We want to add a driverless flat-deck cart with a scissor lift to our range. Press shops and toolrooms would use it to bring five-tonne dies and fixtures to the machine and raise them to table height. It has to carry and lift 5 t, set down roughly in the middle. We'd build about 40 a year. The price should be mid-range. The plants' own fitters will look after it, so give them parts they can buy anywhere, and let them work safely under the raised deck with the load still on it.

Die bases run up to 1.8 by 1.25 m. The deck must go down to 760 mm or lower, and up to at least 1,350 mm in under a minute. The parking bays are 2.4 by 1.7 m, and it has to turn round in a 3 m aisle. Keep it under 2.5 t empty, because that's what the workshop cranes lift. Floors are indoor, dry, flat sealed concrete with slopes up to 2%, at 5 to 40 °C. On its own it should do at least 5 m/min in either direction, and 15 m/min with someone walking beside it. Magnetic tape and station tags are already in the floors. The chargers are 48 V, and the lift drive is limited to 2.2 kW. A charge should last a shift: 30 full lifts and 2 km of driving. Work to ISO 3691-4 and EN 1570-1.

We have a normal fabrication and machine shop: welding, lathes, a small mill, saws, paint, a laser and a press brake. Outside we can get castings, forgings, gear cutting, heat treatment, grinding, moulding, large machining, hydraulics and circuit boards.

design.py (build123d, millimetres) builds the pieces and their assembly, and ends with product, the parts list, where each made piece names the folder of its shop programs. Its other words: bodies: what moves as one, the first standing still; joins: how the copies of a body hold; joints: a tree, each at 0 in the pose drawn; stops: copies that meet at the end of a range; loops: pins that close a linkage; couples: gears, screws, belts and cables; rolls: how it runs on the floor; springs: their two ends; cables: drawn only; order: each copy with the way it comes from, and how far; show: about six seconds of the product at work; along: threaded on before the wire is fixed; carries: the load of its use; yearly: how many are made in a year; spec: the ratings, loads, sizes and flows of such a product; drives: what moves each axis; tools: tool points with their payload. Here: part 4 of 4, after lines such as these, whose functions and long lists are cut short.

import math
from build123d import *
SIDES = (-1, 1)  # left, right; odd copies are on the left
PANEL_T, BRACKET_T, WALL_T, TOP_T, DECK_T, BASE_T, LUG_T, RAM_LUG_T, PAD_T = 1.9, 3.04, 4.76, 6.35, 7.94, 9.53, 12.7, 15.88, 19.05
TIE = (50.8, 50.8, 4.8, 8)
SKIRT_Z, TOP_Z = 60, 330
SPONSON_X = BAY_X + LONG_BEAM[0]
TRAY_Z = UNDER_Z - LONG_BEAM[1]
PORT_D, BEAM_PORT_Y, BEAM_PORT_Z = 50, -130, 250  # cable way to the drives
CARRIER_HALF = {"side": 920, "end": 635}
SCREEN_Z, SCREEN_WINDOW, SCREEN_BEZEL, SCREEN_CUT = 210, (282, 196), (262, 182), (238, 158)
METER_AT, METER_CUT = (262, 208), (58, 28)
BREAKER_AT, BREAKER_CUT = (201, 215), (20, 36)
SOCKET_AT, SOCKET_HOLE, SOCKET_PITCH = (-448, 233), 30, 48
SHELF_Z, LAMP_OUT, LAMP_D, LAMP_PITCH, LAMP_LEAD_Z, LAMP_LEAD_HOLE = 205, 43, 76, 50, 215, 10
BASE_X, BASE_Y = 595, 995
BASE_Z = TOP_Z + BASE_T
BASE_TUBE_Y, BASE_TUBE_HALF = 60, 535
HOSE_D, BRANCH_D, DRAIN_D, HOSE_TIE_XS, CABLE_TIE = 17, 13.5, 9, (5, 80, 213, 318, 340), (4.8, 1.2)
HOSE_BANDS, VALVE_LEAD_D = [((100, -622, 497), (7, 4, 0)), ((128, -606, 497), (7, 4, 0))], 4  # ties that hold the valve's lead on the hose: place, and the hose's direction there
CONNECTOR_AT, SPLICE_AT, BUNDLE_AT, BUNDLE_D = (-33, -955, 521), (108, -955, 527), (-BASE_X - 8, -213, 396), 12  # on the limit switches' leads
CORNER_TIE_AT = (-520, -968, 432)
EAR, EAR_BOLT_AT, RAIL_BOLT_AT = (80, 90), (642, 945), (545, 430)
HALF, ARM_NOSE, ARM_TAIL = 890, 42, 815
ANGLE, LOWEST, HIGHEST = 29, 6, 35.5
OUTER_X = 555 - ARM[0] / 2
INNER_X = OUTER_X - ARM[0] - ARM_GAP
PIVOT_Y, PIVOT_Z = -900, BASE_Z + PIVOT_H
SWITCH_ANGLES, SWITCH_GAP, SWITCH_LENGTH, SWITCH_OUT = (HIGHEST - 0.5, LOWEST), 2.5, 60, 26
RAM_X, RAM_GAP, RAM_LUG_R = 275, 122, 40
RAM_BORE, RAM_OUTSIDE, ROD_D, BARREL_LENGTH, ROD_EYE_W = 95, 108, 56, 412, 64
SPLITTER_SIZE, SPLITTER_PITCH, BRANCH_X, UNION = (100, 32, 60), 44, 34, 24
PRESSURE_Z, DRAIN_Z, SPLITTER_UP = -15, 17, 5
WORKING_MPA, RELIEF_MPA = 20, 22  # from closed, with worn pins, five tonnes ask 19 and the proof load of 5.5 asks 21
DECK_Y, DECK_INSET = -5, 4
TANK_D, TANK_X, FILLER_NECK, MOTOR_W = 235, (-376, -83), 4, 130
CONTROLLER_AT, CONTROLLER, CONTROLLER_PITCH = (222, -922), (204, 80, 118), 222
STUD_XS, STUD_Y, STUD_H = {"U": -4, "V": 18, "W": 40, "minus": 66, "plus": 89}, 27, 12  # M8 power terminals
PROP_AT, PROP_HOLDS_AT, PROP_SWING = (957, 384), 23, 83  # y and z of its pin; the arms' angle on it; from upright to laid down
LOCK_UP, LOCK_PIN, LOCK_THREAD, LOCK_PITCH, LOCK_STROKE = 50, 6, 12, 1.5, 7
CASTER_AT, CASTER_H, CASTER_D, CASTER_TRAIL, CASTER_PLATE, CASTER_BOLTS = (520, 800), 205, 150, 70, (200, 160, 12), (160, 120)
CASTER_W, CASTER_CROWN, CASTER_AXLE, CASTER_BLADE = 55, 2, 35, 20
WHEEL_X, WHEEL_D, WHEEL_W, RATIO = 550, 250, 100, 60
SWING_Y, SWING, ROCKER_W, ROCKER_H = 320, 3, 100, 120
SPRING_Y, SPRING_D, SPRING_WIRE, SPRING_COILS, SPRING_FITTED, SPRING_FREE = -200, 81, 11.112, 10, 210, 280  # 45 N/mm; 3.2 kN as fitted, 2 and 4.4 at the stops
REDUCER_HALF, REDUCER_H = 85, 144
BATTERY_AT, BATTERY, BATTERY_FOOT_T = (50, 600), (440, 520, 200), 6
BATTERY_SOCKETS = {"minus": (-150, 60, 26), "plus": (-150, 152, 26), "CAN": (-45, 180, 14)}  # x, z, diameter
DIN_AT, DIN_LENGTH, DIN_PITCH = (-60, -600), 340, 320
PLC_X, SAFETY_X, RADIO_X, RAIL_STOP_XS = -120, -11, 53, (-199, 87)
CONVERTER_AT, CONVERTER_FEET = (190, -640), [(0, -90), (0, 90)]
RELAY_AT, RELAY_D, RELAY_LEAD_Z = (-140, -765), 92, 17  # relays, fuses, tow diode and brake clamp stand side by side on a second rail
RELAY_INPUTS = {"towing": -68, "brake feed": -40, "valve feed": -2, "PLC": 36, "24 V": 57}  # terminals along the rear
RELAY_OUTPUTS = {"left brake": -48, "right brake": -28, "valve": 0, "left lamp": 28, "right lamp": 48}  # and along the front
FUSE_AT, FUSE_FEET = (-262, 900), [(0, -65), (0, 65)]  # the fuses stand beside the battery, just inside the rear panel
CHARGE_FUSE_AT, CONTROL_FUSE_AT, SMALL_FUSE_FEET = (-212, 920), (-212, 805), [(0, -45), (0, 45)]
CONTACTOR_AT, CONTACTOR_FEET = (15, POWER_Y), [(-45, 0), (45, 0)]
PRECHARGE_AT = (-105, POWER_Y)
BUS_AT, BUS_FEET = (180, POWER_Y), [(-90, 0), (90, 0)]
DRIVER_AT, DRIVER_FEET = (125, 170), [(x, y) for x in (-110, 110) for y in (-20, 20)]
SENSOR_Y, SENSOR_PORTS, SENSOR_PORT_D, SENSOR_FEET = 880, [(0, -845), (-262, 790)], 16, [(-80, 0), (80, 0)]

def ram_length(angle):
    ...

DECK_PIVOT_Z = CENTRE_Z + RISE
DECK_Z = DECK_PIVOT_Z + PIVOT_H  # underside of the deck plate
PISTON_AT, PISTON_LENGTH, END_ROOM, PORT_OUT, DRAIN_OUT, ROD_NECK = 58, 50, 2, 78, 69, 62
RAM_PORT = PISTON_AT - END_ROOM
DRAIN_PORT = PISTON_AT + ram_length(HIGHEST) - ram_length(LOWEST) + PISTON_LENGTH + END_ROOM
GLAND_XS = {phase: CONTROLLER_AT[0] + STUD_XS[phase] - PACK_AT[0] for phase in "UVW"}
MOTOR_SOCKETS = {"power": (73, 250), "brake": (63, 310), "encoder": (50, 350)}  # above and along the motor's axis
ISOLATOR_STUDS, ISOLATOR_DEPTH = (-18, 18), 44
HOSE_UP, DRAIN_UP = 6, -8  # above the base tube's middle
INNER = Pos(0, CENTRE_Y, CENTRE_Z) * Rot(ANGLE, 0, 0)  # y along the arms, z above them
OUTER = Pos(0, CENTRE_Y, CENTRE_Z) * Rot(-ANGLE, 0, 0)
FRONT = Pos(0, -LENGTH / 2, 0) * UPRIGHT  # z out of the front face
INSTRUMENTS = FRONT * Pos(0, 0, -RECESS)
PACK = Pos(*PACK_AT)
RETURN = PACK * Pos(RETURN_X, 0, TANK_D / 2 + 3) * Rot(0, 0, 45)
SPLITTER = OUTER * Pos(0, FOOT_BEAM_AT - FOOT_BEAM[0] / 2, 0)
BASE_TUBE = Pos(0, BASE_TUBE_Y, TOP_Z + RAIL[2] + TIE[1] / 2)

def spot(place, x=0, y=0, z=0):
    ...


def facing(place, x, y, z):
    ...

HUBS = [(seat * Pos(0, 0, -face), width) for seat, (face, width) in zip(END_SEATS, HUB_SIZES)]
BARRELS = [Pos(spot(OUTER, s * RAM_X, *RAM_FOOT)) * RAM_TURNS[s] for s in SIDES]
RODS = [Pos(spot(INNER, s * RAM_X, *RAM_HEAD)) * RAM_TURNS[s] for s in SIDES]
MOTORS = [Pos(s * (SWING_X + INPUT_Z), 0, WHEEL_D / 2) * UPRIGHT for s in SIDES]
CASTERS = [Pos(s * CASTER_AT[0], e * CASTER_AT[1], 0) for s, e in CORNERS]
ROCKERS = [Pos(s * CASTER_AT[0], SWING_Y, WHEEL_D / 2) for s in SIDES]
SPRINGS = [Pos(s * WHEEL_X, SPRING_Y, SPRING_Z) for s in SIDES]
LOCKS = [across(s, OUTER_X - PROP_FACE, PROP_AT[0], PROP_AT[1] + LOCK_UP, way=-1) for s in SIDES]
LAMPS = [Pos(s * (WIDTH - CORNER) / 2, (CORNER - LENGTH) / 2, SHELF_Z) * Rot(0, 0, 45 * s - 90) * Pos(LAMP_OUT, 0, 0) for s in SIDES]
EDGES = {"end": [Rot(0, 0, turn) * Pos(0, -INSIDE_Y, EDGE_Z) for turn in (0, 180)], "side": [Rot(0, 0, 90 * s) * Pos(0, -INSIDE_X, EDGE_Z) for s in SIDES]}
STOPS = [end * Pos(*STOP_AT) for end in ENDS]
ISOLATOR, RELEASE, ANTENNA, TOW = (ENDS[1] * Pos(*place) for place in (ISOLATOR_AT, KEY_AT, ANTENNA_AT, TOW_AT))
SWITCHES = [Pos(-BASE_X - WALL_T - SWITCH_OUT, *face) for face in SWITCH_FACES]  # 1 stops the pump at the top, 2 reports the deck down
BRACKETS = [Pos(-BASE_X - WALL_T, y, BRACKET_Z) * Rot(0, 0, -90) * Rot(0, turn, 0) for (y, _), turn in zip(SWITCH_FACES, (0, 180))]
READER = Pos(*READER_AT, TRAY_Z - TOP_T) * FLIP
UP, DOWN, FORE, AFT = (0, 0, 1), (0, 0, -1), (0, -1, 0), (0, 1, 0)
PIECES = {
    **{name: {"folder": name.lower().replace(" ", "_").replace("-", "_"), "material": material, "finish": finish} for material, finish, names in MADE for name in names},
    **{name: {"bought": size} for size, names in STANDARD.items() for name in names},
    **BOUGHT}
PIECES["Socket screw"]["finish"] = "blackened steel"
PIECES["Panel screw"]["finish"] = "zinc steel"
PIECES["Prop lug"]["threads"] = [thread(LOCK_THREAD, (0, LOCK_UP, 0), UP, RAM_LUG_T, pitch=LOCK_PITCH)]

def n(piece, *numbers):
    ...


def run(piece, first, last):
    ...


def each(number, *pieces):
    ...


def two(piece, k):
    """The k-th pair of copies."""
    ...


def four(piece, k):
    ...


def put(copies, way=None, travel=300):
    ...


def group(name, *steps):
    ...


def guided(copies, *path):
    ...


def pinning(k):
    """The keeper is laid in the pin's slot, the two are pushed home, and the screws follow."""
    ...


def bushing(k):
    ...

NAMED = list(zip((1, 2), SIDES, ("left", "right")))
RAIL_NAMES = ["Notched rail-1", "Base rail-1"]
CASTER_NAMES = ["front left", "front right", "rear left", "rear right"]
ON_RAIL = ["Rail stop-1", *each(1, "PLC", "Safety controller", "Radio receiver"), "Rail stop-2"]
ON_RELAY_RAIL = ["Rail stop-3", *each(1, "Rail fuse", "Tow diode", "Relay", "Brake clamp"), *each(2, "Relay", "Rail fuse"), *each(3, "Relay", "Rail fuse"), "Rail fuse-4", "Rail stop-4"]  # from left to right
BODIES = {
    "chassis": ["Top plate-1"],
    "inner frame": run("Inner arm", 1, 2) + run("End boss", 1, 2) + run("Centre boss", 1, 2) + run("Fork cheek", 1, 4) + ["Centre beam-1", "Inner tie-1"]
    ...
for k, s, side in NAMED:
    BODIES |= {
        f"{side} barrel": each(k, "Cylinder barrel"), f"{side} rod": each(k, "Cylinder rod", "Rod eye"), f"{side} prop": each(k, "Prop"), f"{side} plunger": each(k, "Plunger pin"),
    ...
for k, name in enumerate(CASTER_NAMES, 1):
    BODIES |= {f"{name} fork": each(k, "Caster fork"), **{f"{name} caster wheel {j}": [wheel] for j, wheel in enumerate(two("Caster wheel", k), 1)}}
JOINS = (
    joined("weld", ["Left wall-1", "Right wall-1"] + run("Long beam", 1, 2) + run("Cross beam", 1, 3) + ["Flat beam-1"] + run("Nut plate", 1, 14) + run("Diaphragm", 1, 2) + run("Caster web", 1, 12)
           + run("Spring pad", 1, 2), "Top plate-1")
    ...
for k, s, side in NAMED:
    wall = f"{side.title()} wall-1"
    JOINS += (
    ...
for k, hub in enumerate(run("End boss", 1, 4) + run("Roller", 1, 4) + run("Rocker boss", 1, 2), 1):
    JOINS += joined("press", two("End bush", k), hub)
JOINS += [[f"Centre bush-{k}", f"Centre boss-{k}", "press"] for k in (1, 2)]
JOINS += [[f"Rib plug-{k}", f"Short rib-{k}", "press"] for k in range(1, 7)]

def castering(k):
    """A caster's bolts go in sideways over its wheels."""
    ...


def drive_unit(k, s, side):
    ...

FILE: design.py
def arm_weldments(k, s):
    """The inner and the outer arm of one side, each with its hubs and its fork."""
    out, inward = (s, 0, 0), (-s, 0, 0)
    return [
        group(f"inner arm {k}", put(f"Inner arm-{k}"), put(each(k, "End boss", "Centre boss"), out, 90), put(two("Fork cheek", k), facing(INNER, 0, 1, 0), 130)),
        group(f"outer arm {k}", put(f"Outer arm-{k}"), put(f"Arm strap-{k}", facing(OUTER, 0, 0, 1), 30), put(f"End boss-{k + 2}", out, 90), put(f"Arm collar-{k}", inward, 30), put(f"Keeper doubler-{k}", out, 20),
              put(f"Foot cheek-{2 * k - 1}", inward, 20), put(f"Foot cheek-{2 * k}", out, 20))]


def propping(k, s):
    return [put(f"Prop-{k}", UP, 100), put(f"Prop dowel-{k}", (-s, 0, 0), 55), put(each(k, "Plunger body", "Plunger pin"), (-s, 0, 0), 30)]


def limit_switch(k):
    way = facing(BRACKETS[k - 1], 0, 0, 1)
    return [group(f"switch {k}", put(f"Limit switch-{k}"), put(f"Switch nut-{2 * k}", [-v for v in way], 60), put(f"Switch bracket-{k}", way, 100), put(f"Switch nut-{2 * k - 1}", way, 60)),
            put(f"@switch {k}", (-1, 0, 0), 50), put(two("Bracket washer", k), (-1, 0, 0), 10), put(two("Bracket screw", k), (-1, 0, 0), 20)]


ORDER = [
    put("Top plate-1"), put(run("Nut plate", 1, 14) + run("Spring pad", 1, 2), DOWN, 50), put(run("Spring cup", 3, 4), DOWN, 50),
    put(run("Long beam", 1, 2), DOWN, 50), put(run("Cross beam", 1, 3) + ["Flat beam-1"], DOWN),
    put(two("Beam cap", 1), FORE, 20), put(two("Beam cap", 2), AFT, 20),
    put(["Left wall-1", "Right wall-1"], DOWN), put(run("Diaphragm", 1, 2) + run("Caster web", 1, 12), DOWN), put(run("Caster pad", 1, 4) + run("Rocker pad", 1, 2), DOWN),
    put(run("Seam strip", 1, 4), DOWN), put(run("Side carrier", 1, 2) + run("End carrier", 1, 2), DOWN, 50), put(run("Lamp shelf", 1, 2), UP, 150),
    *[step for k, (rail, edge, way) in enumerate([("End edge rail-1", "End safety edge-1", FORE), ("End edge rail-2", "End safety edge-2", AFT),
                                                  ("Side edge rail-1", "Side safety edge-1", (-1, 0, 0)), ("Side edge rail-2", "Side safety edge-2", (1, 0, 0))])
      for step in (put([rail, edge], way, 30), put(run("Edge screw", 4 * k + 1, 4 * k + 4), [-v for v in way], 20))],
    put(n("Port grommet", 1, 4), (1, 0, 0), 20), put(n("Port grommet", 2, 3), (-1, 0, 0), 20),
    *[put(f"Lamp grommet-{k}", facing(LAMPS[k - 1], -1, 0, 0), 20) for k in (1, 2)],
    put("Stop button-1", FORE, 30), put("Stop contacts-1", AFT, 20), put(["Stop button-2"] + each(1, "Release key", "Isolator knob", "Antenna", "Tow socket"), AFT, 30),
    put(["Stop contacts-2"] + each(1, "Key contacts", "Isolator", "Antenna nut", "Tow socket nut"), FORE, 20),
    put("Charge socket-1", FORE, 40), put(run("Socket screw", 1, 2), FORE, 20),
    *[step for k in range(1, 5) for step in castering(k)],
    *[step for named in NAMED for step in drive_unit(*named)],
    # Drives, casters and trays go in from below. With the vehicle on its wheels, the rear panel opens to the battery and the main, charge and control fuses,
    # and the front panel to the branch fuses, the contactor, the precharge module and the relays with their fuses.
    group("middle tray", put("Middle tray-1"), put(run("Wheel driver", 1, 2), UP, 30), put(run("Unit screw", 13, 20), UP, 20)),
    put("@middle tray", DOWN), put(run("Tray screw", 5, 8), DOWN, 20),
    group("front tray", put("Front tray-1"), put(run("DIN rail", 1, 2) + ["Tray grommet-1"], UP, 30), put(four("Unit screw", 1), UP, 20),
          *[put(module, (1, 0, 0), 340) for module in ON_RAIL + ON_RELAY_RAIL],
          put(each(1, "Converter", "Contactor", "Precharge module", "Bus block"), UP, 30), put(run("Unit screw", 5, 12), UP, 20),
          put(each(1, "Guide sensor", "Tag reader"), DOWN, 20), put(two("Sensor screw", 1) + two("Sensor screw", 3), DOWN, 20)),
    put("@front tray", DOWN), put(run("Tray screw", 1, 4), DOWN, 20),
    group("battery tray", put("Battery tray-1"), put(run("Battery guide", 1, 3), UP, 30), put(each(1, "Main fuse", "Charge fuse", "Control fuse") + ["Tray grommet-2"], UP, 30),
          put(run("Unit screw", 21, 26), UP, 20), put("Guide sensor-2", DOWN, 20), put(two("Sensor screw", 2), DOWN, 20)),
    put("@battery tray", DOWN), put(run("Tray screw", 9, 14), DOWN, 20),
    put("Battery-1", AFT, 760), put(run("Battery screw", 1, 2), UP, 20),
    # The base lugs are welded on one mandrel; it leaves through the left rail's notch, and the reamer comes in there.
    group("lift base", put("Front floor-1"), *[put(rail, UP, 50) for rail in RAIL_NAMES], put(["Rear floor-1", "Base tube-1"], UP, 100), put(run("Base end", 1, 2), UP, 100),
          put(run("Base lug", 1, 4) + run("Track", 1, 2) + run("Pin guide", 1, 2) + run("Base ear", 1, 4), UP, 100), put(run("Prop lug", 1, 4), UP, 100), put(run("Prop gusset", 1, 2), UP, 100),
          put(["Switch hold-down-1", "Hold-down-1"], UP, 100)),
    put("@lift base", UP, 50), put(run("Base washer", 1, 10), UP, 20), put(run("Base bolt", 1, 10) + run("Eye bolt", 1, 4) + ["Port grommet-5"], UP, 40),
    *[put(f"Tube plug-{k}", (s, 0, 0), 20) for k, s, _ in NAMED],
    *[step for k, s, _ in NAMED for step in propping(k, s)],
    *limit_switch(1), *limit_switch(2),
    *[step for k, s, _ in NAMED for step in arm_weldments(k, s)],
    group("inner frame", put("Centre beam-1"), put(run("Head lug", 1, 4), facing(INNER, 0, 1, 0), 100), put("@inner arm 1", (-1, 0, 0), 50), put("@inner arm 2", (1, 0, 0), 50),
          put(n("Gusset", 1, 3), facing(INNER, 0, 0, 1), 120), put(n("Gusset", 2, 4) + ["Inner tie-1"], facing(INNER, 0, 0, -1), 120), *bushing(1), *bushing(2),
          put("Centre bush-1", (-1, 0, 0), 80), put("Centre bush-2", (1, 0, 0), 80)),
    group("outer frame", put("Foot beam-1"), put(["Foot stiffener-1"] + run("Rest pad", 1, 2), facing(OUTER, 0, 0, 1), 50), put(run("Foot lug", 1, 4), facing(OUTER, 0, -1, -1), 100),
          put("@outer arm 1", (-1, 0, 0), 50), put("@outer arm 2", (1, 0, 0), 50), put("Switch flag-1", (-1, 0, 0), 20),
          put("Outer tie-1", facing(OUTER, 0, 0, 1), 120), *bushing(3), *bushing(4),
          *[put(f"Tube plug-{k + 2}", (s, 0, 0), 20) for k, s, _ in NAMED]),
    group("scissors", put("@inner frame"), put("@outer frame", facing(INNER, 0, 1, 0), 2000),
          *[step for k, s, _ in NAMED for step in (put(f"Centre pin-{k}", (s, 0, 0), 175), put(f"Centre keeper-{k}", facing(OUTER, 0, 1, 0), 8),
                                                   put(two("Centre keeper screw", k) + n("Centre nipple", k), (s, 0, 0), 35))]),
    *[group(f"roller {k}", put(f"Roller-{k}"), *bushing(k + 4)) for k in range(1, 5)],
    # A crane holds the open scissors until their pins are in and the props are laid down.
    put("@roller 1", UP, 100), put("@roller 2", UP, 100), put("@scissors", UP, 200), *pinning(1), *pinning(2), *pinning(5), *pinning(6),
    *[step for k in (1, 2) for step in (guided(each(k, "Cylinder barrel", "Cylinder rod", "Rod eye"), facing(BARRELS[0], 0, 150, 0), (0, 60, 0), (0, 0, 700)), *pinning(k + 10),
                                        put(two("Rod spacer", k), UP, 100), *pinning(k + 12))],
    put("Splitter-1", UP, 100), put(run("Splitter screw", 1, 2), facing(OUTER, 0, -1, 0), 50),
    group("power pack", put(each(1, "Valve block", "Oil tank", "Filler cap", "Return elbow", "Pump motor") + run("Tank plug", 1, 2)), put("Pack foot-1", DOWN, 100), put(run("Pack screw", 1, 2), DOWN, 30)),
    put("Motor buffer-1", UP, 20), put("@power pack", UP, 150), put(run("Foot screw", 1, 2), UP, 300), put(each(1, "Pump controller", "Controller terminals"), UP, 200), put(run("Controller screw", 1, 2), UP, 20),
    # The deck's mandrel and reamer pass 4.6 under the spines, through the open left side. That side's tube is welded in last, 75 from the nearest lug.
    group("deck", put("Deck plate-1"), put(run("Deck end", 1, 2), DOWN, 80), put(["Deck side-2"] + run("Deck spine", 1, 2), DOWN, 80),
          put(run("Middle rib", 1, 5) + run("Outer rib", 1, 4) + run("Short rib", 1, 6), DOWN, 80), put(run("Pivot lug", 1, 4), DOWN, 80),
          put(run("Hold-down", 2, 3), DOWN, 100), *[put(f"Pin guide-{k + 2}", (-s, 0, 0), 30) for k, s, _ in NAMED], put(run("Track rib", 1, 2) + run("Track", 3, 4), DOWN, 100),
          put("Deck side-1", (-1, 0, 0), 80),
          *[put(n("Rib plug", k, k + 2, k + 4), (s, 0, 0), 20) for k, s, _ in NAMED]),
    put("@deck", UP, 150), *pinning(3), *pinning(4),
    *[guided([f"@roller {k}"], (0, 110, 0), (0, 0, -150)) for k in (3, 4)], *pinning(7), *pinning(8),
    group("front panel", put("Front panel-1"), put("Instrument plate-1", AFT, 30), put(each(1, "Touchscreen", "Screen gasket", "Screen glass"), FORE, 70), put(each(1, "Battery meter", "Meter display"), FORE, 70),
          put("Breaker-1", FORE, 80), put(run("Instrument screw", 1, 8), AFT, 10)),
    put("@front panel", FORE, 100), put(run("Panel screw", 1, 4), FORE, 20), put("Rear panel-1", AFT, 30), put(run("Panel screw", 5, 8), AFT, 20),
    *[put(each(k, "Lamp base", "Lamp dome"), UP, 150) for k in (1, 2)], put(run("Lamp screw", 1, 4), DOWN, 20),
    {"put": run("Hose tie", 1, 5) + run("Edge tie", 1, 2) + run("Side edge tie", 1, 2) + run("Hose band", 1, 2) + run("Wire tie", 1, 2) + each(1, "Wire connector", "Wire splice"), "in_place": "tied"}]


# ---------------------------------------------------------------- Axes

X_AXIS = [1, 0, 0]
LOWER, RAISE = LOWEST - ANGLE, HIGHEST - ANGLE
STROKE = [ram_length(LOWEST) - ram_length(ANGLE), ram_length(HIGHEST) - ram_length(ANGLE)]
RAM_RATED, RAM_PEAK = (round(pressure * math.pi / 4 * RAM_BORE ** 2) for pressure in (WORKING_MPA, RELIEF_MPA))


def hinge(name, on, moves, at, axis=X_AXIS, **more):
    return {"name": name, "type": "hinge", "on": on, "moves": moves, "at": list(at), "axis": list(axis), **more}


JOINTS = [
    hinge("base pivot", "chassis", "inner frame", (0, PIVOT_Y, PIVOT_Z), range=[LOWER, RAISE]),
    hinge("centre pivot", "inner frame", "outer frame", spot(INNER), (-1, 0, 0), range=[2 * LOWER, 2 * RAISE]),
    hinge("deck pivot", "outer frame", "deck", (0, PIVOT_Y, DECK_PIVOT_Z), range=[LOWER, RAISE])]
LOOPS = [
    {"type": "slot", "between": ["chassis", "outer frame"], "at": list(spot(OUTER, OUTER_X, HALF)), "axis": X_AXIS, "along": [0, 1, 0]},
    {"type": "slot", "between": ["deck", "inner frame"], "at": list(spot(INNER, INNER_X, HALF)), "axis": X_AXIS, "along": [0, 1, 0]}]
STOP_LIST, SPRING_LIST, COUPLES, DRIVES, WHEELS = [], [], [], [], []
for k, s, side in NAMED:
    JOINTS += [
        # The barrel only rocks, from 3 degrees to -0.8 and back to 1.4 as the lift opens; that isn't one run from end to end, so no range is given
        hinge(f"{side} cylinder foot", "outer frame", f"{side} barrel", spot(BARRELS[k - 1])),
        {"name": f"{side} cylinder", "type": "slide", "on": f"{side} barrel", "moves": f"{side} rod", "at": list(spot(BARRELS[k - 1], 0, BARREL_LENGTH)), "axis": list(facing(BARRELS[k - 1], 0, 1, 0)), "range": STROKE},
        hinge(f"{side} lower roller", "outer frame", f"{side} lower roller", spot(HUBS[k + 3][0])),
        hinge(f"{side} upper roller", "inner frame", f"{side} upper roller", spot(HUBS[k + 5][0])),
        # The drive wheel rises or drops 17 from the line between the casters, which is a change of grade of 4%.
        hinge(f"{side} suspension", "chassis", f"{side} rocker", spot(ROCKERS[k - 1]), range=[-SWING, SWING]),
        hinge(f"{side} wheel", f"{side} rocker", f"{side} wheel", (s * WHEEL_X, 0, WHEEL_D / 2)),
        hinge(f"{side} rotor", f"{side} rocker", f"{side} rotor", spot(MOTORS[k - 1], z=REDUCER_HALF + 100), AFT),
        # The props can be laid down once the arms stand at 24 degrees or more.
        {"name": f"{side} prop lock", "type": "slide", "on": "chassis", "moves": f"{side} plunger", "at": list(spot(LOCKS[k - 1])), "axis": [-s, 0, 0], "range": [0, LOCK_STROKE],
         "holds_by": each(k, "Plunger body", "Plunger pin")},
        hinge(f"{side} prop", "chassis", f"{side} prop", (s * OUTER_X, *PROP_AT), range=[0, PROP_SWING], after={f"{side} prop lock": LOCK_STROKE}, holds_by=each(k, "Plunger pin", "Prop"))]
    LOOPS += [{"between": [f"{side} rod", "inner frame"], "at": list(spot(RODS[k - 1])), "axis": X_AXIS}]
    STOP_LIST += [
        {"joint": "base pivot", "at": LOWER, "between": each(k, "Inner arm", "Rest pad")},
        *[{"joint": f"{side} suspension", "at": at, "between": each(k, "Swing arm", "Rocker pad")} for at in (-SWING, SWING)],
        *[{"joint": f"{side} prop lock", "at": at, "between": each(k, "Plunger pin", "Plunger body")} for at in (0, LOCK_STROKE)],
        {"joint": f"{side} prop", "at": 0, "between": [f"Prop-{k}", "Base end-2"]},
        {"joint": f"{side} prop", "at": PROP_SWING, "between": each(k, "Prop", "Track")}]
    SPRING_LIST += [{"copy": f"Drive spring-{k}", "from": [f"{side} rocker", list(spot(SPRINGS[k - 1]))], "to": ["chassis", list(spot(SPRINGS[k - 1], z=SPRING_FITTED))]}]
    COUPLES += [{"follows": f"{side} rotor", "drive": f"{side} wheel", "ratio": s * RATIO, "between": each(k, "Reducer input", "Reducer output"), "unit": True}]
    DRIVES += [
        # One pump feeds both cylinders, and what brakes them is the pack's check valve with their own burst valves
        {"joint": f"{side} cylinder", "by": each(k, "Cylinder barrel", "Cylinder rod"), "rated": RAM_RATED, "peak": RAM_PEAK, "speed": 5.9, "brake": True},
        # 153 degrees a second are 20 m/min, which the safety controller allows only while an attendant holds the remote's enabling button.
        # On its own the vehicle is held to 6 m/min: laden, at the foot of a ramp, it then stops in 19, within the end edges' travel of 24. It is also held to 3 degrees a second
        # of turning (58 mm/s between the wheels): a corner then swings on by 7.5, and the lamps' shelves lie 9.8 behind the side edges.
        {"joint": f"{side} wheel", "by": each(k, "Drive motor", "Drive rotor"), "rated": 320, "peak": 640, "speed": 153, "brake": True}]
    WHEELS += [[f"{side} wheel", f"Wheel tyre-{k}"]]
for k, (name, caster) in enumerate(zip(CASTER_NAMES, CASTERS), 1):
    JOINTS += [hinge(f"{name} swivel", "chassis", f"{name} fork", spot(caster, z=180), UP)]
    for (j, s, _), wheel in zip(NAMED, two("Caster wheel", k)):
        JOINTS += [hinge(f"{name} caster {j}", f"{name} fork", f"{name} caster wheel {j}", spot(caster, s * (CASTER_BLADE + CASTER_W) / 2, CASTER_TRAIL, CASTER_D / 2))]
        WHEELS += [[f"{name} caster {j}", wheel]]


# ---------------------------------------------------------------- Cables and hoses

def heading(a, b):
    return list((Vector(b) - Vector(a)).normalized())


def laid(d, start, route, end):
    """Points of a run in the chassis. Each word of the route is one leg; it names coordinates to go to, and a bare letter means the end's."""
    corners = [Vector(start)]
    for leg in route.split():
        to = dict(zip("xyz", corners[-1]))
        to |= {word[0]: float(word[1:]) if word[1:] else end["xyz".index(word[0])] for word in leg.split(",")}
        corners.append(Vector(*to.values()))
    points = [["chassis", list(start), heading(*corners[:2])]]
    for k, (a, b, c) in enumerate(zip(corners, corners[1:], corners[2:])):
        come, go = (b - a).normalized(), (c - b).normalized()
        room = min((b - a).length * (0.95 if k == 0 else 0.48), (c - b).length * (0.95 if k == len(corners) - 3 else 0.48))
        back = min(room, 6 * d * math.tan(math.radians(come.get_angle(go)) / 2) + d)
        points += [["chassis", list(b - come * back), list(come)], ["chassis", list(b + go * back), list(go)]]
    return points + [["chassis", list(end), heading(*corners[-2:])]]


def hung(first, *spots, last):
    """Points of a free loop between two given points."""
    line = [first[1], *spots, last[1]]
    return [first, *[["chassis", list(b), list((Vector(heading(a, b)) + Vector(heading(b, c))).normalized())] for a, b, c in zip(line, line[1:], line[2:])], last]


def at(place, way, body="chassis"):
    return [body, list(place), list(Vector(way).normalized())]


def cable(d, colour, through):
    return {"d": d, "finish": f"{colour} plastic", "through": through}


def wire(d, colour, start, route, end):
    return cable(d, colour, laid(d, start, route, end))


# Terminals
def battery(socket, up=0):
    x, z, _ = BATTERY_SOCKETS[socket]
    return on_tray(BATTERY_AT, x, BATTERY[1] / 2 + 22, z + up)


def isolator(k):
    return spot(ISOLATOR, -44, ISOLATOR_STUDS[k], 12 - ISOLATOR_DEPTH - WALL_T)


def on_tray(unit_at, x, y, z):
    return unit_at[0] + x, unit_at[1] + y, TRAY_Z + z


def bus(pole, k):
    return on_tray(BUS_AT, 30 * k - 60, 15 * pole, 50)


def driver(side, x, row):
    """x counts outboard."""
    return side * (DRIVER_AT[0] + x), DRIVER_AT[1] - 47, TRAY_Z + {"power": 60, "signal": 130}[row]


def plc(x, end):
    return on_tray((PLC_X, DIN_AT[1]), x, 36 * end, 60)


def safety(x, end):
    return on_tray((SAFETY_X, DIN_AT[1]), x, 41 * end, 100)


def radio(x, end):
    return on_tray((RADIO_X, DIN_AT[1]), x, 36 * end, 55)


def converter(x, end):
    return on_tray(CONVERTER_AT, x, 65 * end, 55)


def relay(name):
    x, end = (RELAY_INPUTS[name], 1) if name in RELAY_INPUTS else (RELAY_OUTPUTS[name], -1)
    return on_tray(RELAY_AT, x, end * RELAY_D / 2, RELAY_LEAD_Z)


def controller(k):
    return CONTROLLER_AT[0] - 75 + 10 * k, CONTROLLER_AT[1] - 8, BASE_Z + CONTROLLER[2] + 14


def stud(name):
    return CONTROLLER_AT[0] + STUD_XS[name], CONTROLLER_AT[1] + STUD_Y, BASE_Z + CONTROLLER[2] + STUD_H


def breaker(x, up):
    return spot(INSTRUMENTS, BREAKER_AT[0] + x, BREAKER_AT[1] + up, -45)


def charge_socket(x, up):
    return spot(FRONT, SOCKET_AT[0] + x, SOCKET_AT[1] + up, -32)


def contacts(switch):
    return spot(switch, z=-WALL_T - 42)


def edge_end(where, k, end):
    return spot(EDGES[where][k], end * (CARRIER_HALF[where] + (25 if where == "end" else 45)))


def guide_sensor(end):
    return 0, end * (SENSOR_Y - 15), TRAY_Z - TOP_T - 20


def on_hose(k):
    place, way = HOSE_BANDS[k]
    return at(Vector(place) + Vector(0, 0, (HOSE_D + VALVE_LEAD_D) / 2), -Vector(way))


def union(x, y, z, way):
    return at(spot(SPLITTER, x, y, z), facing(SPLITTER, *way), "outer frame")


FERRULE, BRANCH_R = 30, (RAM_X - PORT_OUT - BRANCH_X) / 2  # a branch hose makes one U of R81
PLUS, MINUS, POWER, SIGNAL, SAFETY, BUS, HOSE = "#c8201c", "#151517", "#e8731a", "#8a8d93", "#e6c619", "#6b3fa0", "#17171a"
LEFT = (-1, 0, 0)
HOSE_Y, DRAIN_Y, TUBE_Z = BASE_TUBE_Y - (TIE[0] + HOSE_D) / 2 - 0.5, BASE_TUBE_Y - (TIE[0] + DRAIN_D) / 2 - 1, BASE_TUBE.position.Z

# Rails
#   48 V, 150 A: battery, isolator, main fuse, contactor, bus block (25 mm2); from the bus block's branch fuses 2 x 6 mm2 to each wheel driver (30 A, 60 A peak),
#       and 2 x 16 mm2 to the pump controller's studs (55 A, 100 A peak). The precharge module bridges the contactor through 22 ohm for a second before it closes.
#       Charging, 40 A: socket, 50 A charge fuse, isolator, battery, 2 x 10 mm2. With the isolator off, socket and leads are dead.
#   48 V, 10 A: main fuse, control fuse, breaker, converter and meter (2.5 mm2); it stays on when the contactor drops, and is dead with the isolator off.
#   24 V, 10 A: converter to the safety controller's terminals, and on to PLC, touchscreen, radio, guide sensors and tag reader (1.7 A);
#       converter to the relays' fuses (3.2 A). Lamps and relay coils (0.4 A) hang on it directly, and no stop cuts them; the brake feed (2 A) and the
#       valve feed (0.8 A) each loop through a pair of the safety controller's contacts (2 x 1.5 mm2). Each of the three has its fuse beside the relays.
#   24 V, 2 A from outside: tow socket, fuse and diode beside the relays, brakes (2 x 1.5 mm2). A dead vehicle is towed or pushed with a 24 V pack
#       plugged in there; the brakes are open while the button on its lead is held, and need no battery, PLC or relay.
# Loads and inputs
#   Wheel motors: their drivers, 4 x 6 mm2. Wheel encoders: their drivers, 8-core, and on to the safety controller.
#   Brakes (1 A each): relay K1, 2-core; they close without current, and a 33 V clamp lets their coils die away fast.
#   Pump motor: pump controller's studs, three phases of 16 mm2; its encoder goes to the signal strip.
#   Lowering valve (0.8 A): relay K2, 2-core; it shuts without current. Lamps and their buzzers: relay K3, 2-core; they give the alarm after a stop.
#   Limit switches: inputs of the pump controller, 3 cores each. Guide sensors, tag reader, radio and touchscreen: PLC, supply and data in one cable. Antenna: radio, coaxial.
#   Safety controller, two channels each: both stop buttons, the four safety edges in series, the radio's stop and hold-to-run outputs, the release key,
#       both wheels' speeds, the charging socket's pilot pair, which the plug bridges, and the contactor's mirror contact, which must be back before it restarts.
#       It drops the contactor, the torque of both drivers and of the pump controller, and the brake and valve feeds, so that the brakes close
#       and the deck stops whatever the PLC does. It does so too while the charger is plugged in, and above 6 m/min or 3 degrees a second of turning
#       unless hold-to-run is pressed. The valve feed is live only under hold-to-run: the deck never comes down unattended.
#       The release key resets it; turned while an edge is pressed,
#       it allows ten seconds at 2 m/min under hold-to-run, to back off.
#   CAN: PLC to left driver, right driver and battery, and PLC to pump controller. PLC outputs to the relays: 4-core.
# Oil: valve block, 3/8 hose (SAE 100R16, 28 MPa, R65), splitter, 1/4 hoses (100R16, 35 MPa, R50), burst valves, cylinders. The rod sides drain to the tank.
# Leads under the floor end in keyed plugs or cable lugs, and are tied down every 200; plugs, those ties and the short links between the relays and their fuses aren't drawn
CABLES = [
    wire(10, PLUS, battery("plus"), "y x-230,z x", isolator(1)),
    wire(10, PLUS, isolator(0), "x-345 x,y z", on_tray(FUSE_AT, 0, 35, 50)),
    wire(10, PLUS, on_tray(FUSE_AT, 0, -35, 50), "z205 x-255,y-100 y-800 x,y z", on_tray(CONTACTOR_AT, 0, 18, 80)),
    wire(10, PLUS, on_tray(CONTACTOR_AT, 0, -18, 80), "z195 x,y z", bus(1, 0)),
    wire(10, MINUS, battery("minus", -4), "y945 x-186 y285 x0 y-20,z112 x170,y-150 y-260,z208 x240,y-420 y-770 x,y-840,z186 y z", bus(-1, 4)),
    wire(4, PLUS, on_tray(PRECHARGE_AT, -20, 0, 46), "z x-70,y x", on_tray(CONTACTOR_AT, -6.5, 18, 75)),
    wire(4, PLUS, on_tray(PRECHARGE_AT, 20, 0, 46), "z x-40,y x", on_tray(CONTACTOR_AT, -6.5, -18, 75)),
    wire(6, PLUS, bus(1, 2), "z150 x212,y-780,z180 y-330 x,y-40,z y", driver(-1, -70, "power")),
    wire(6, MINUS, bus(-1, 2), "z170 x212,y-780,z188 y-310 x,y0,z y", driver(-1, -50, "power")),
    wire(6, PLUS, bus(1, 3), "z150 x226,y-780,z180 y-200 x,y40,z y", driver(1, -70, "power")),
    wire(6, MINUS, bus(-1, 3), "z170 x226,y-780,z188 y-180 x,y40,z y", driver(1, -50, "power")),
    wire(4, PLUS, on_tray(FUSE_AT, 6.5, -35, 45), "x-235 y x", on_tray(CONTROL_FUSE_AT, -4, 15, 45)),
    wire(4, PLUS, on_tray(CONTROL_FUSE_AT, 0, -15, 50), "z150 y310 x252 y-790 x,y-850,z y", breaker(-4, -12)),
    wire(4, PLUS, breaker(4, -1), "y z", converter(15, 1)),
    wire(4, MINUS, bus(-1, 0), "z140 x135,y-860 y-800,z150 y x z", converter(28, 1)),
    wire(4, SIGNAL, converter(0, 1), "z165 y-780 x,y-860,z y", spot(INSTRUMENTS, *METER_AT, -30)),
    wire(7, PLUS, charge_socket(0, 4.5), "y-945 x-274,z184.5 y600 x,y700 y z", on_tray(CHARGE_FUSE_AT, 0, -15, 50)),
    wire(7, PLUS, on_tray(CHARGE_FUSE_AT, -4, 15, 45), "x", on_tray(FUSE_AT, 6.5, 35, 45)),
    wire(7, MINUS, charge_socket(0, -4.5), "y-945 x-274,z175.5 y480 x-186,y600,z y950 x y", battery("minus", 6)),
    wire(4, SAFETY, charge_socket(9, 0), "y-955 x-240,z190 y-700 x,y-670,z215 y z", safety(-22, -1)),
    wire(6, MINUS, spot(TOW, z=-16), "y945 x281 y120 y40,z100 y-400 x-250,y-460 y-690 x,z y", relay("towing")),
    wire(5, SIGNAL, converter(-28, -1), "z145 x110,y-680 x,z y", relay("24 V")),
    wire(5, SAFETY, safety(30, 1), "z250 x100,y-600 x80,y-662,z165 x-60 x,z110 y-690,z y", relay("brake feed")),
    wire(5, SAFETY, safety(-10, -1), "z185 y-672 x-60,z150 x,z110 y-695,z y", relay("valve feed")),
    wire(5, SIGNAL, converter(-12, -1), "z200 x,y z", safety(28, -1)),
    wire(5, SIGNAL, safety(-28, -1), "z200 x,y z", plc(40, -1)),
    wire(5, SIGNAL, plc(-35, -1), "z155 x,y-690 z y", relay("PLC")),
    wire(5, SIGNAL, plc(60, 1), "z160 y-525 x y z", radio(-15, 1)),
    wire(5, SAFETY, radio(5, -1), "z190 x,y z", safety(17, -1)),
    wire(5, MINUS, spot(ANTENNA, z=-16), "y935 x282,z214 y-380 y-430,z202 y-520 x,y z", radio(15, 1)),
    wire(6, SIGNAL, plc(10, -1), "z175 x,y-850,z y", spot(INSTRUMENTS, -60, SCREEN_Z - 50, -40)),
    wire(4, SIGNAL, guide_sensor(-1), f"y{SENSOR_PORTS[0][1] - 2.5} z162 x,y z", plc(60, -1)),
    wire(4, SIGNAL, spot(READER, 0, 40, 20), f"y{SENSOR_PORTS[0][1] + 2.5} z152 x,y z", plc(68, -1)),
    wire(4, SIGNAL, guide_sensor(1), f"y{SENSOR_PORTS[1][1]} x{SENSOR_PORTS[1][0]} z100 y480 y380,z160 y-510 x,y z", plc(-65, 1)),
    wire(6, BUS, plc(-40, 1), "z160 x-232,y-480 y-60 x,y40,z y", driver(-1, 55, "signal")),
    wire(6, BUS, driver(-1, -75, "signal"), "y90 x y", driver(1, -75, "signal")),
    wire(6, BUS, battery("CAN"), "y930 x-186 y290 x0 y45 x,z y", driver(1, -30, "signal")),
    wire(6, BUS, plc(-10, -1), "z192 x83,y-828 z362 y-935 z510 x,y z", controller(1)),
    wire(4, SAFETY, on_tray(CONTACTOR_AT, 34, 20, 18), "x65 y-860,z130 x30,y-780 y-690,z230 x,y z", safety(-22, 1)),
    wire(4, SAFETY, on_tray(PRECHARGE_AT, 0, 0, 46), "z185 x-90,y-760 y-690,z236 x,y z", safety(-15, 1)),
    wire(5, SAFETY, safety(-7, 1), "z195 y-340 x,y-290 z,y40 y", driver(-1, 75, "signal")),
    wire(5, SAFETY, driver(-1, -55, "signal"), "y70 x y", driver(1, -55, "signal")),
    wire(5, SAFETY, safety(6, -1), "z212 x90,y-805 z350 x72,y-850,z362 x92,y-945,z400 z520 x,y z", controller(2)),
    wire(5, SAFETY, contacts(STOPS[1]), "y930 x-280,z205 y-520 x,y z", safety(-30, 1)),
    wire(5, SAFETY, contacts(RELEASE), "y935 x280,z205 y-300 y-380,z190 y-440 x,y-520 y z", safety(22.5, 1)),
    wire(5, SAFETY, contacts(STOPS[0]), "y-935 x280,z195 y-840 y-760,z245 x,y z", safety(-5, -1)),
    wire(4, "white", edge_end("end", 0, 1), "y-975 x600,z97 x y-780 y-700,z218 y z", safety(-16, -1)),
    wire(4, "white", edge_end("end", 0, -1), "y x", edge_end("side", 0, 1)),
    wire(4, "white", edge_end("end", 1, 1), "y x", edge_end("side", 0, -1)),
    wire(4, "white", edge_end("end", 1, -1), "y x", edge_end("side", 1, 1)),
    cable(VALVE_LEAD_D, MINUS, laid(VALVE_LEAD_D, relay("valve"), "y-835 z140 x81,y-814 z375 y", (81, -780, 375))[:-1]
          + hung(at((81, -780, 375), AFT), (130, -680, 400), (200, -610, 470), last=on_hose(1))
          + hung(on_hose(0), (76, -690, 540), last=at(spot(PACK, 19, 30, 100), (-1, -1, 0)))),
    *[wire(9, MINUS, spot(PACK, x, -36, MOTOR_W / 2 + 9), "y z", stud(phase)) for phase, x in GLAND_XS.items()],
    cable(5, SIGNAL, hung(at(spot(PACK, 325, 0, 72), UP), (330, -790, 566), (262, -815, 560), (236, -900, 540), last=at(controller(8), DOWN))),
    *[cable(4, "#3f9a5f", hung(at((s * 560, -BASE_Y, 345), FORE), (s * 582, -1012, 362), (s * 612, -995, 365), last=at((s * (EAR_BOLT_AT[0] - 10), -EAR_BOLT_AT[1] - 11, BASE_Z + 2.5), (s, 1, 0))))
      for s in SIDES]]  # they bond the lift's base

# The loops between the base tube and the splitter are 800 long; with the lift closed their ends are 630 apart.
CABLES += [
    cable(HOSE_D, HOSE, [at(spot(PACK, 0, 88, 30), AFT), at(*HOSE_BANDS[0])]
          + hung(at(*HOSE_BANDS[1]), (320, -450, 430), (420, -230, 380), last=at((432, -66, 371), AFT))
          + [*[at((HOSE_TIE_XS[k], HOSE_Y, TUBE_Z + HOSE_UP), LEFT) for k in (-1, 0)], at((-82, 35, 417), (-6, 4, 8.3)),
             at((12, 260, 690), (4, 7.5, -1.6), "outer frame"), union(0, -SPLITTER_SIZE[1] - UNION, PRESSURE_Z, AFT)]),
    cable(DRAIN_D, "#3c3e44", hung(at(spot(RETURN, -16, 0, 13), facing(RETURN, -1, 0, 0)), (-288, -862, 580), (-262, -908, 542), (-205, -933, 490), (-90, -940, 430), (-28, -870, 355), (-20, -690, 350),
                                   (300, -440, 342), (410, -220, 342), (420, -60, 350), last=at((HOSE_TIE_XS[-1], DRAIN_Y, TUBE_Z + DRAIN_UP), LEFT))
          + [at((HOSE_TIE_XS[0], DRAIN_Y, TUBE_Z + DRAIN_UP), LEFT), at((-100, 35, 408), (-6, 4, 8.3)),
             at((4, 262, 712), (4, 7.5, -1.6), "outer frame"), union(0, -SPLITTER_SIZE[1] - UNION, DRAIN_Z, AFT)])]
for pole, port, name in ((1, (103, -829), "plus"), (-1, (104, -813), "minus")):  # the pump controller's supply loops over the motor
    x, rise = port[0], 5 * pole
    CABLES += [cable(9, "#6f7278", laid(9, bus(pole, 1), f"z{180 - 3 * rise} x,y z", (*port, TOP_Z))
                     + hung(at((x, port[1] - 36, 372 - rise), FORE), (x - 6, -903 - rise, 430), (x - rise, -872, 535 + rise), (150, -795, 570 + rise), (220, -765, 584 + rise),
                            (295 + rise, -790, 584 + rise), (315 + 2 * rise, -865, 548), last=at(stud(name), DOWN)))]


def corner_tie(y, z):
    return at(Vector(CORNER_TIE_AT) + Vector(0, y, z), LEFT)


def switch_lead(first, k, x, z):
    """From the base's front corner along the left rail, through its tie, and up into limit switch k; x and z are its place in the bundle."""
    tail = spot(SWITCHES[k], x, z, -SWITCH_LENGTH)
    way = [(BUNDLE_AT[0], -700, BUNDLE_AT[2] - 20), BUNDLE_AT, (BUNDLE_AT[0] - 10, tail[1] - 150, TOP_Z + 8)]
    return [*first, *[at((a + x, b, c + z), AFT) for a, b, c in way], at(tail, UP)]


for k, colour in enumerate(("#e0708a", "#6fb2e8", "white")):  # cores of the lower limit switch, which meet in the connector
    gap = 3 * k
    plug, contact, socket = (at(Vector(CONNECTOR_AT) + Vector(x, 0, 3 - gap), LEFT) for x in (20, 0, -20))
    line = ([at(Vector(SPLICE_AT) + Vector(end * 22, 0, 0), LEFT) for end in (1, -1)] if k == 0 else []) + [plug, contact]
    near = hung(at(controller(11 - 4 * k), UP), (215 - 40 * k, -950, 522 - 18 * k), last=line[0]) + line[1:]
    far = hung(socket, (-170, -955, 532 - gap), (-420, -972, 470 - gap), last=corner_tie(2.7 * (1 - k), 2.5))
    far += [at((-606 - gap, -880, 420), (-0.2, 1, -0.3))]
    CABLES += [cable(2.5, colour, near), cable(2.5, colour, switch_lead([contact, *far], 1, 2.7 * (1 - k), 2.5))]
CABLES += [cable(4, "#d8d2dc", switch_lead(hung(at(controller(0), UP), (115, -962, 490), (10, -972, 412), (-130, -972, 385), (-320, -974, 418), (-400, -976, 430),
                                                last=corner_tie(0, -2)) + [at((-606, -915, 418), (-0.3, 1, -0.2))], 0, 0, -2))]
for k, s, side in NAMED:
    socket = {name: at(spot(MOTORS[k - 1], 0, *place), UP, f"{side} rocker") for name, place in MOTOR_SOCKETS.items()}
    port = lambda y, z: (s * (SPONSON_X + 8), BEAM_PORT_Y + y, BEAM_PORT_Z + z)
    slack = lambda x, y, z: at((s * x, y, z), AFT)  # the sockets rise and fall by 35 with the rocker
    on_barrel = lambda x, y, way: at(spot(BARRELS[k - 1], x, RAM_PORT + UNION + y), facing(BARRELS[k - 1], *way), f"{side} barrel")
    lamp = spot(LAMPS[k - 1], -LAMP_D / 2, 0, LAMP_LEAD_Z - SHELF_Z)
    CABLES += [
        cable(14.5, POWER, [socket["power"], slack(425, -190, 268)] + laid(14.5, port(6, -7), "x y40,z y", driver(s, 65, "power"))),
        cable(7, "#2e8b57", [socket["encoder"], slack(440, -200, 292)] + laid(7, port(5, 12), "x y40,z y", driver(s, 30, "signal"))),
        wire(6, "#2e8b57", driver(s, 5, "signal"), "y-60 x,y-160,z213 y z", safety(7.5 + 7.5 * s, 1)),
        cable(5, MINUS, [socket["brake"], slack(400, -220, 280)] + laid(5, port(-13, 2), f"x{s * 268} y-330 y-430,z214 y-680 y-790,z y{-834 - 6 * s} x y", relay(f"{side} brake"))),
        wire(4, MINUS, relay(f"{side} lamp"), f"y-850 z{128 + 4 * s} x{-170 + 4 * s} y{-950 - 4 * s},z90 x{s * 330} x{s * 400},y-972,z160 x{s * 560},z200 x{s * 640},y-940,z x,y", lamp),
        cable(BRANCH_D, HOSE, [union(s * BRANCH_X, -SPLITTER_SIZE[1] - UNION, PRESSURE_Z, FORE), on_barrel(PORT_OUT + 2 * BRANCH_R, FERRULE, AFT),
                               on_barrel(PORT_OUT + BRANCH_R, FERRULE + BRANCH_R, LEFT), on_barrel(PORT_OUT, FERRULE, FORE), on_barrel(PORT_OUT, 0, FORE)]),
        cable(DRAIN_D, HOSE, [union(s * (SPLITTER_SIZE[0] / 2 + UNION), -SPLITTER_SIZE[1] / 2, DRAIN_Z, (s, 0, 0)), at(spot(BARRELS[k - 1], DRAIN_OUT, DRAIN_PORT), (s, 0, 0), f"{side} barrel")])]

product = {
    "name": "Five-tonne scissor-lift flatbed AGV",
    "yearly": 40,
    "pieces": PIECES,
    "bodies": BODIES,
    "joins": JOINS,
    "joints": JOINTS,
    "loops": LOOPS,
    "stops": STOP_LIST,
    "springs": SPRING_LIST,
    "couples": COUPLES,
    "drives": DRIVES,
    "rolls": {"along": [0, -1, 0], "wheels": WHEELS},
    "tools": [{"on": "Deck plate-1", "at": [0, DECK_Y, DECK_Z + DECK_T], "payload_kg": 5000}],
    "carries": [{"on": ["Deck plate-1"], "newtons": 49050}],
    "cables": CABLES,
    "order": ORDER,
    "show": [
        {"move": {"left cylinder": STROKE[0]}, "seconds": 1.5},
        {"move": {"roll": 900}, "seconds": 1.5},
        {"move": {"left cylinder": STROKE[1]}, "seconds": 2},
        {"move": {"left cylinder": 0}, "seconds": 0.6},
        {"move": {"roll": 0}, "seconds": 1.4}],
    "spec": {"grams": 1800000, "volts": 48, "watts": 2200}}
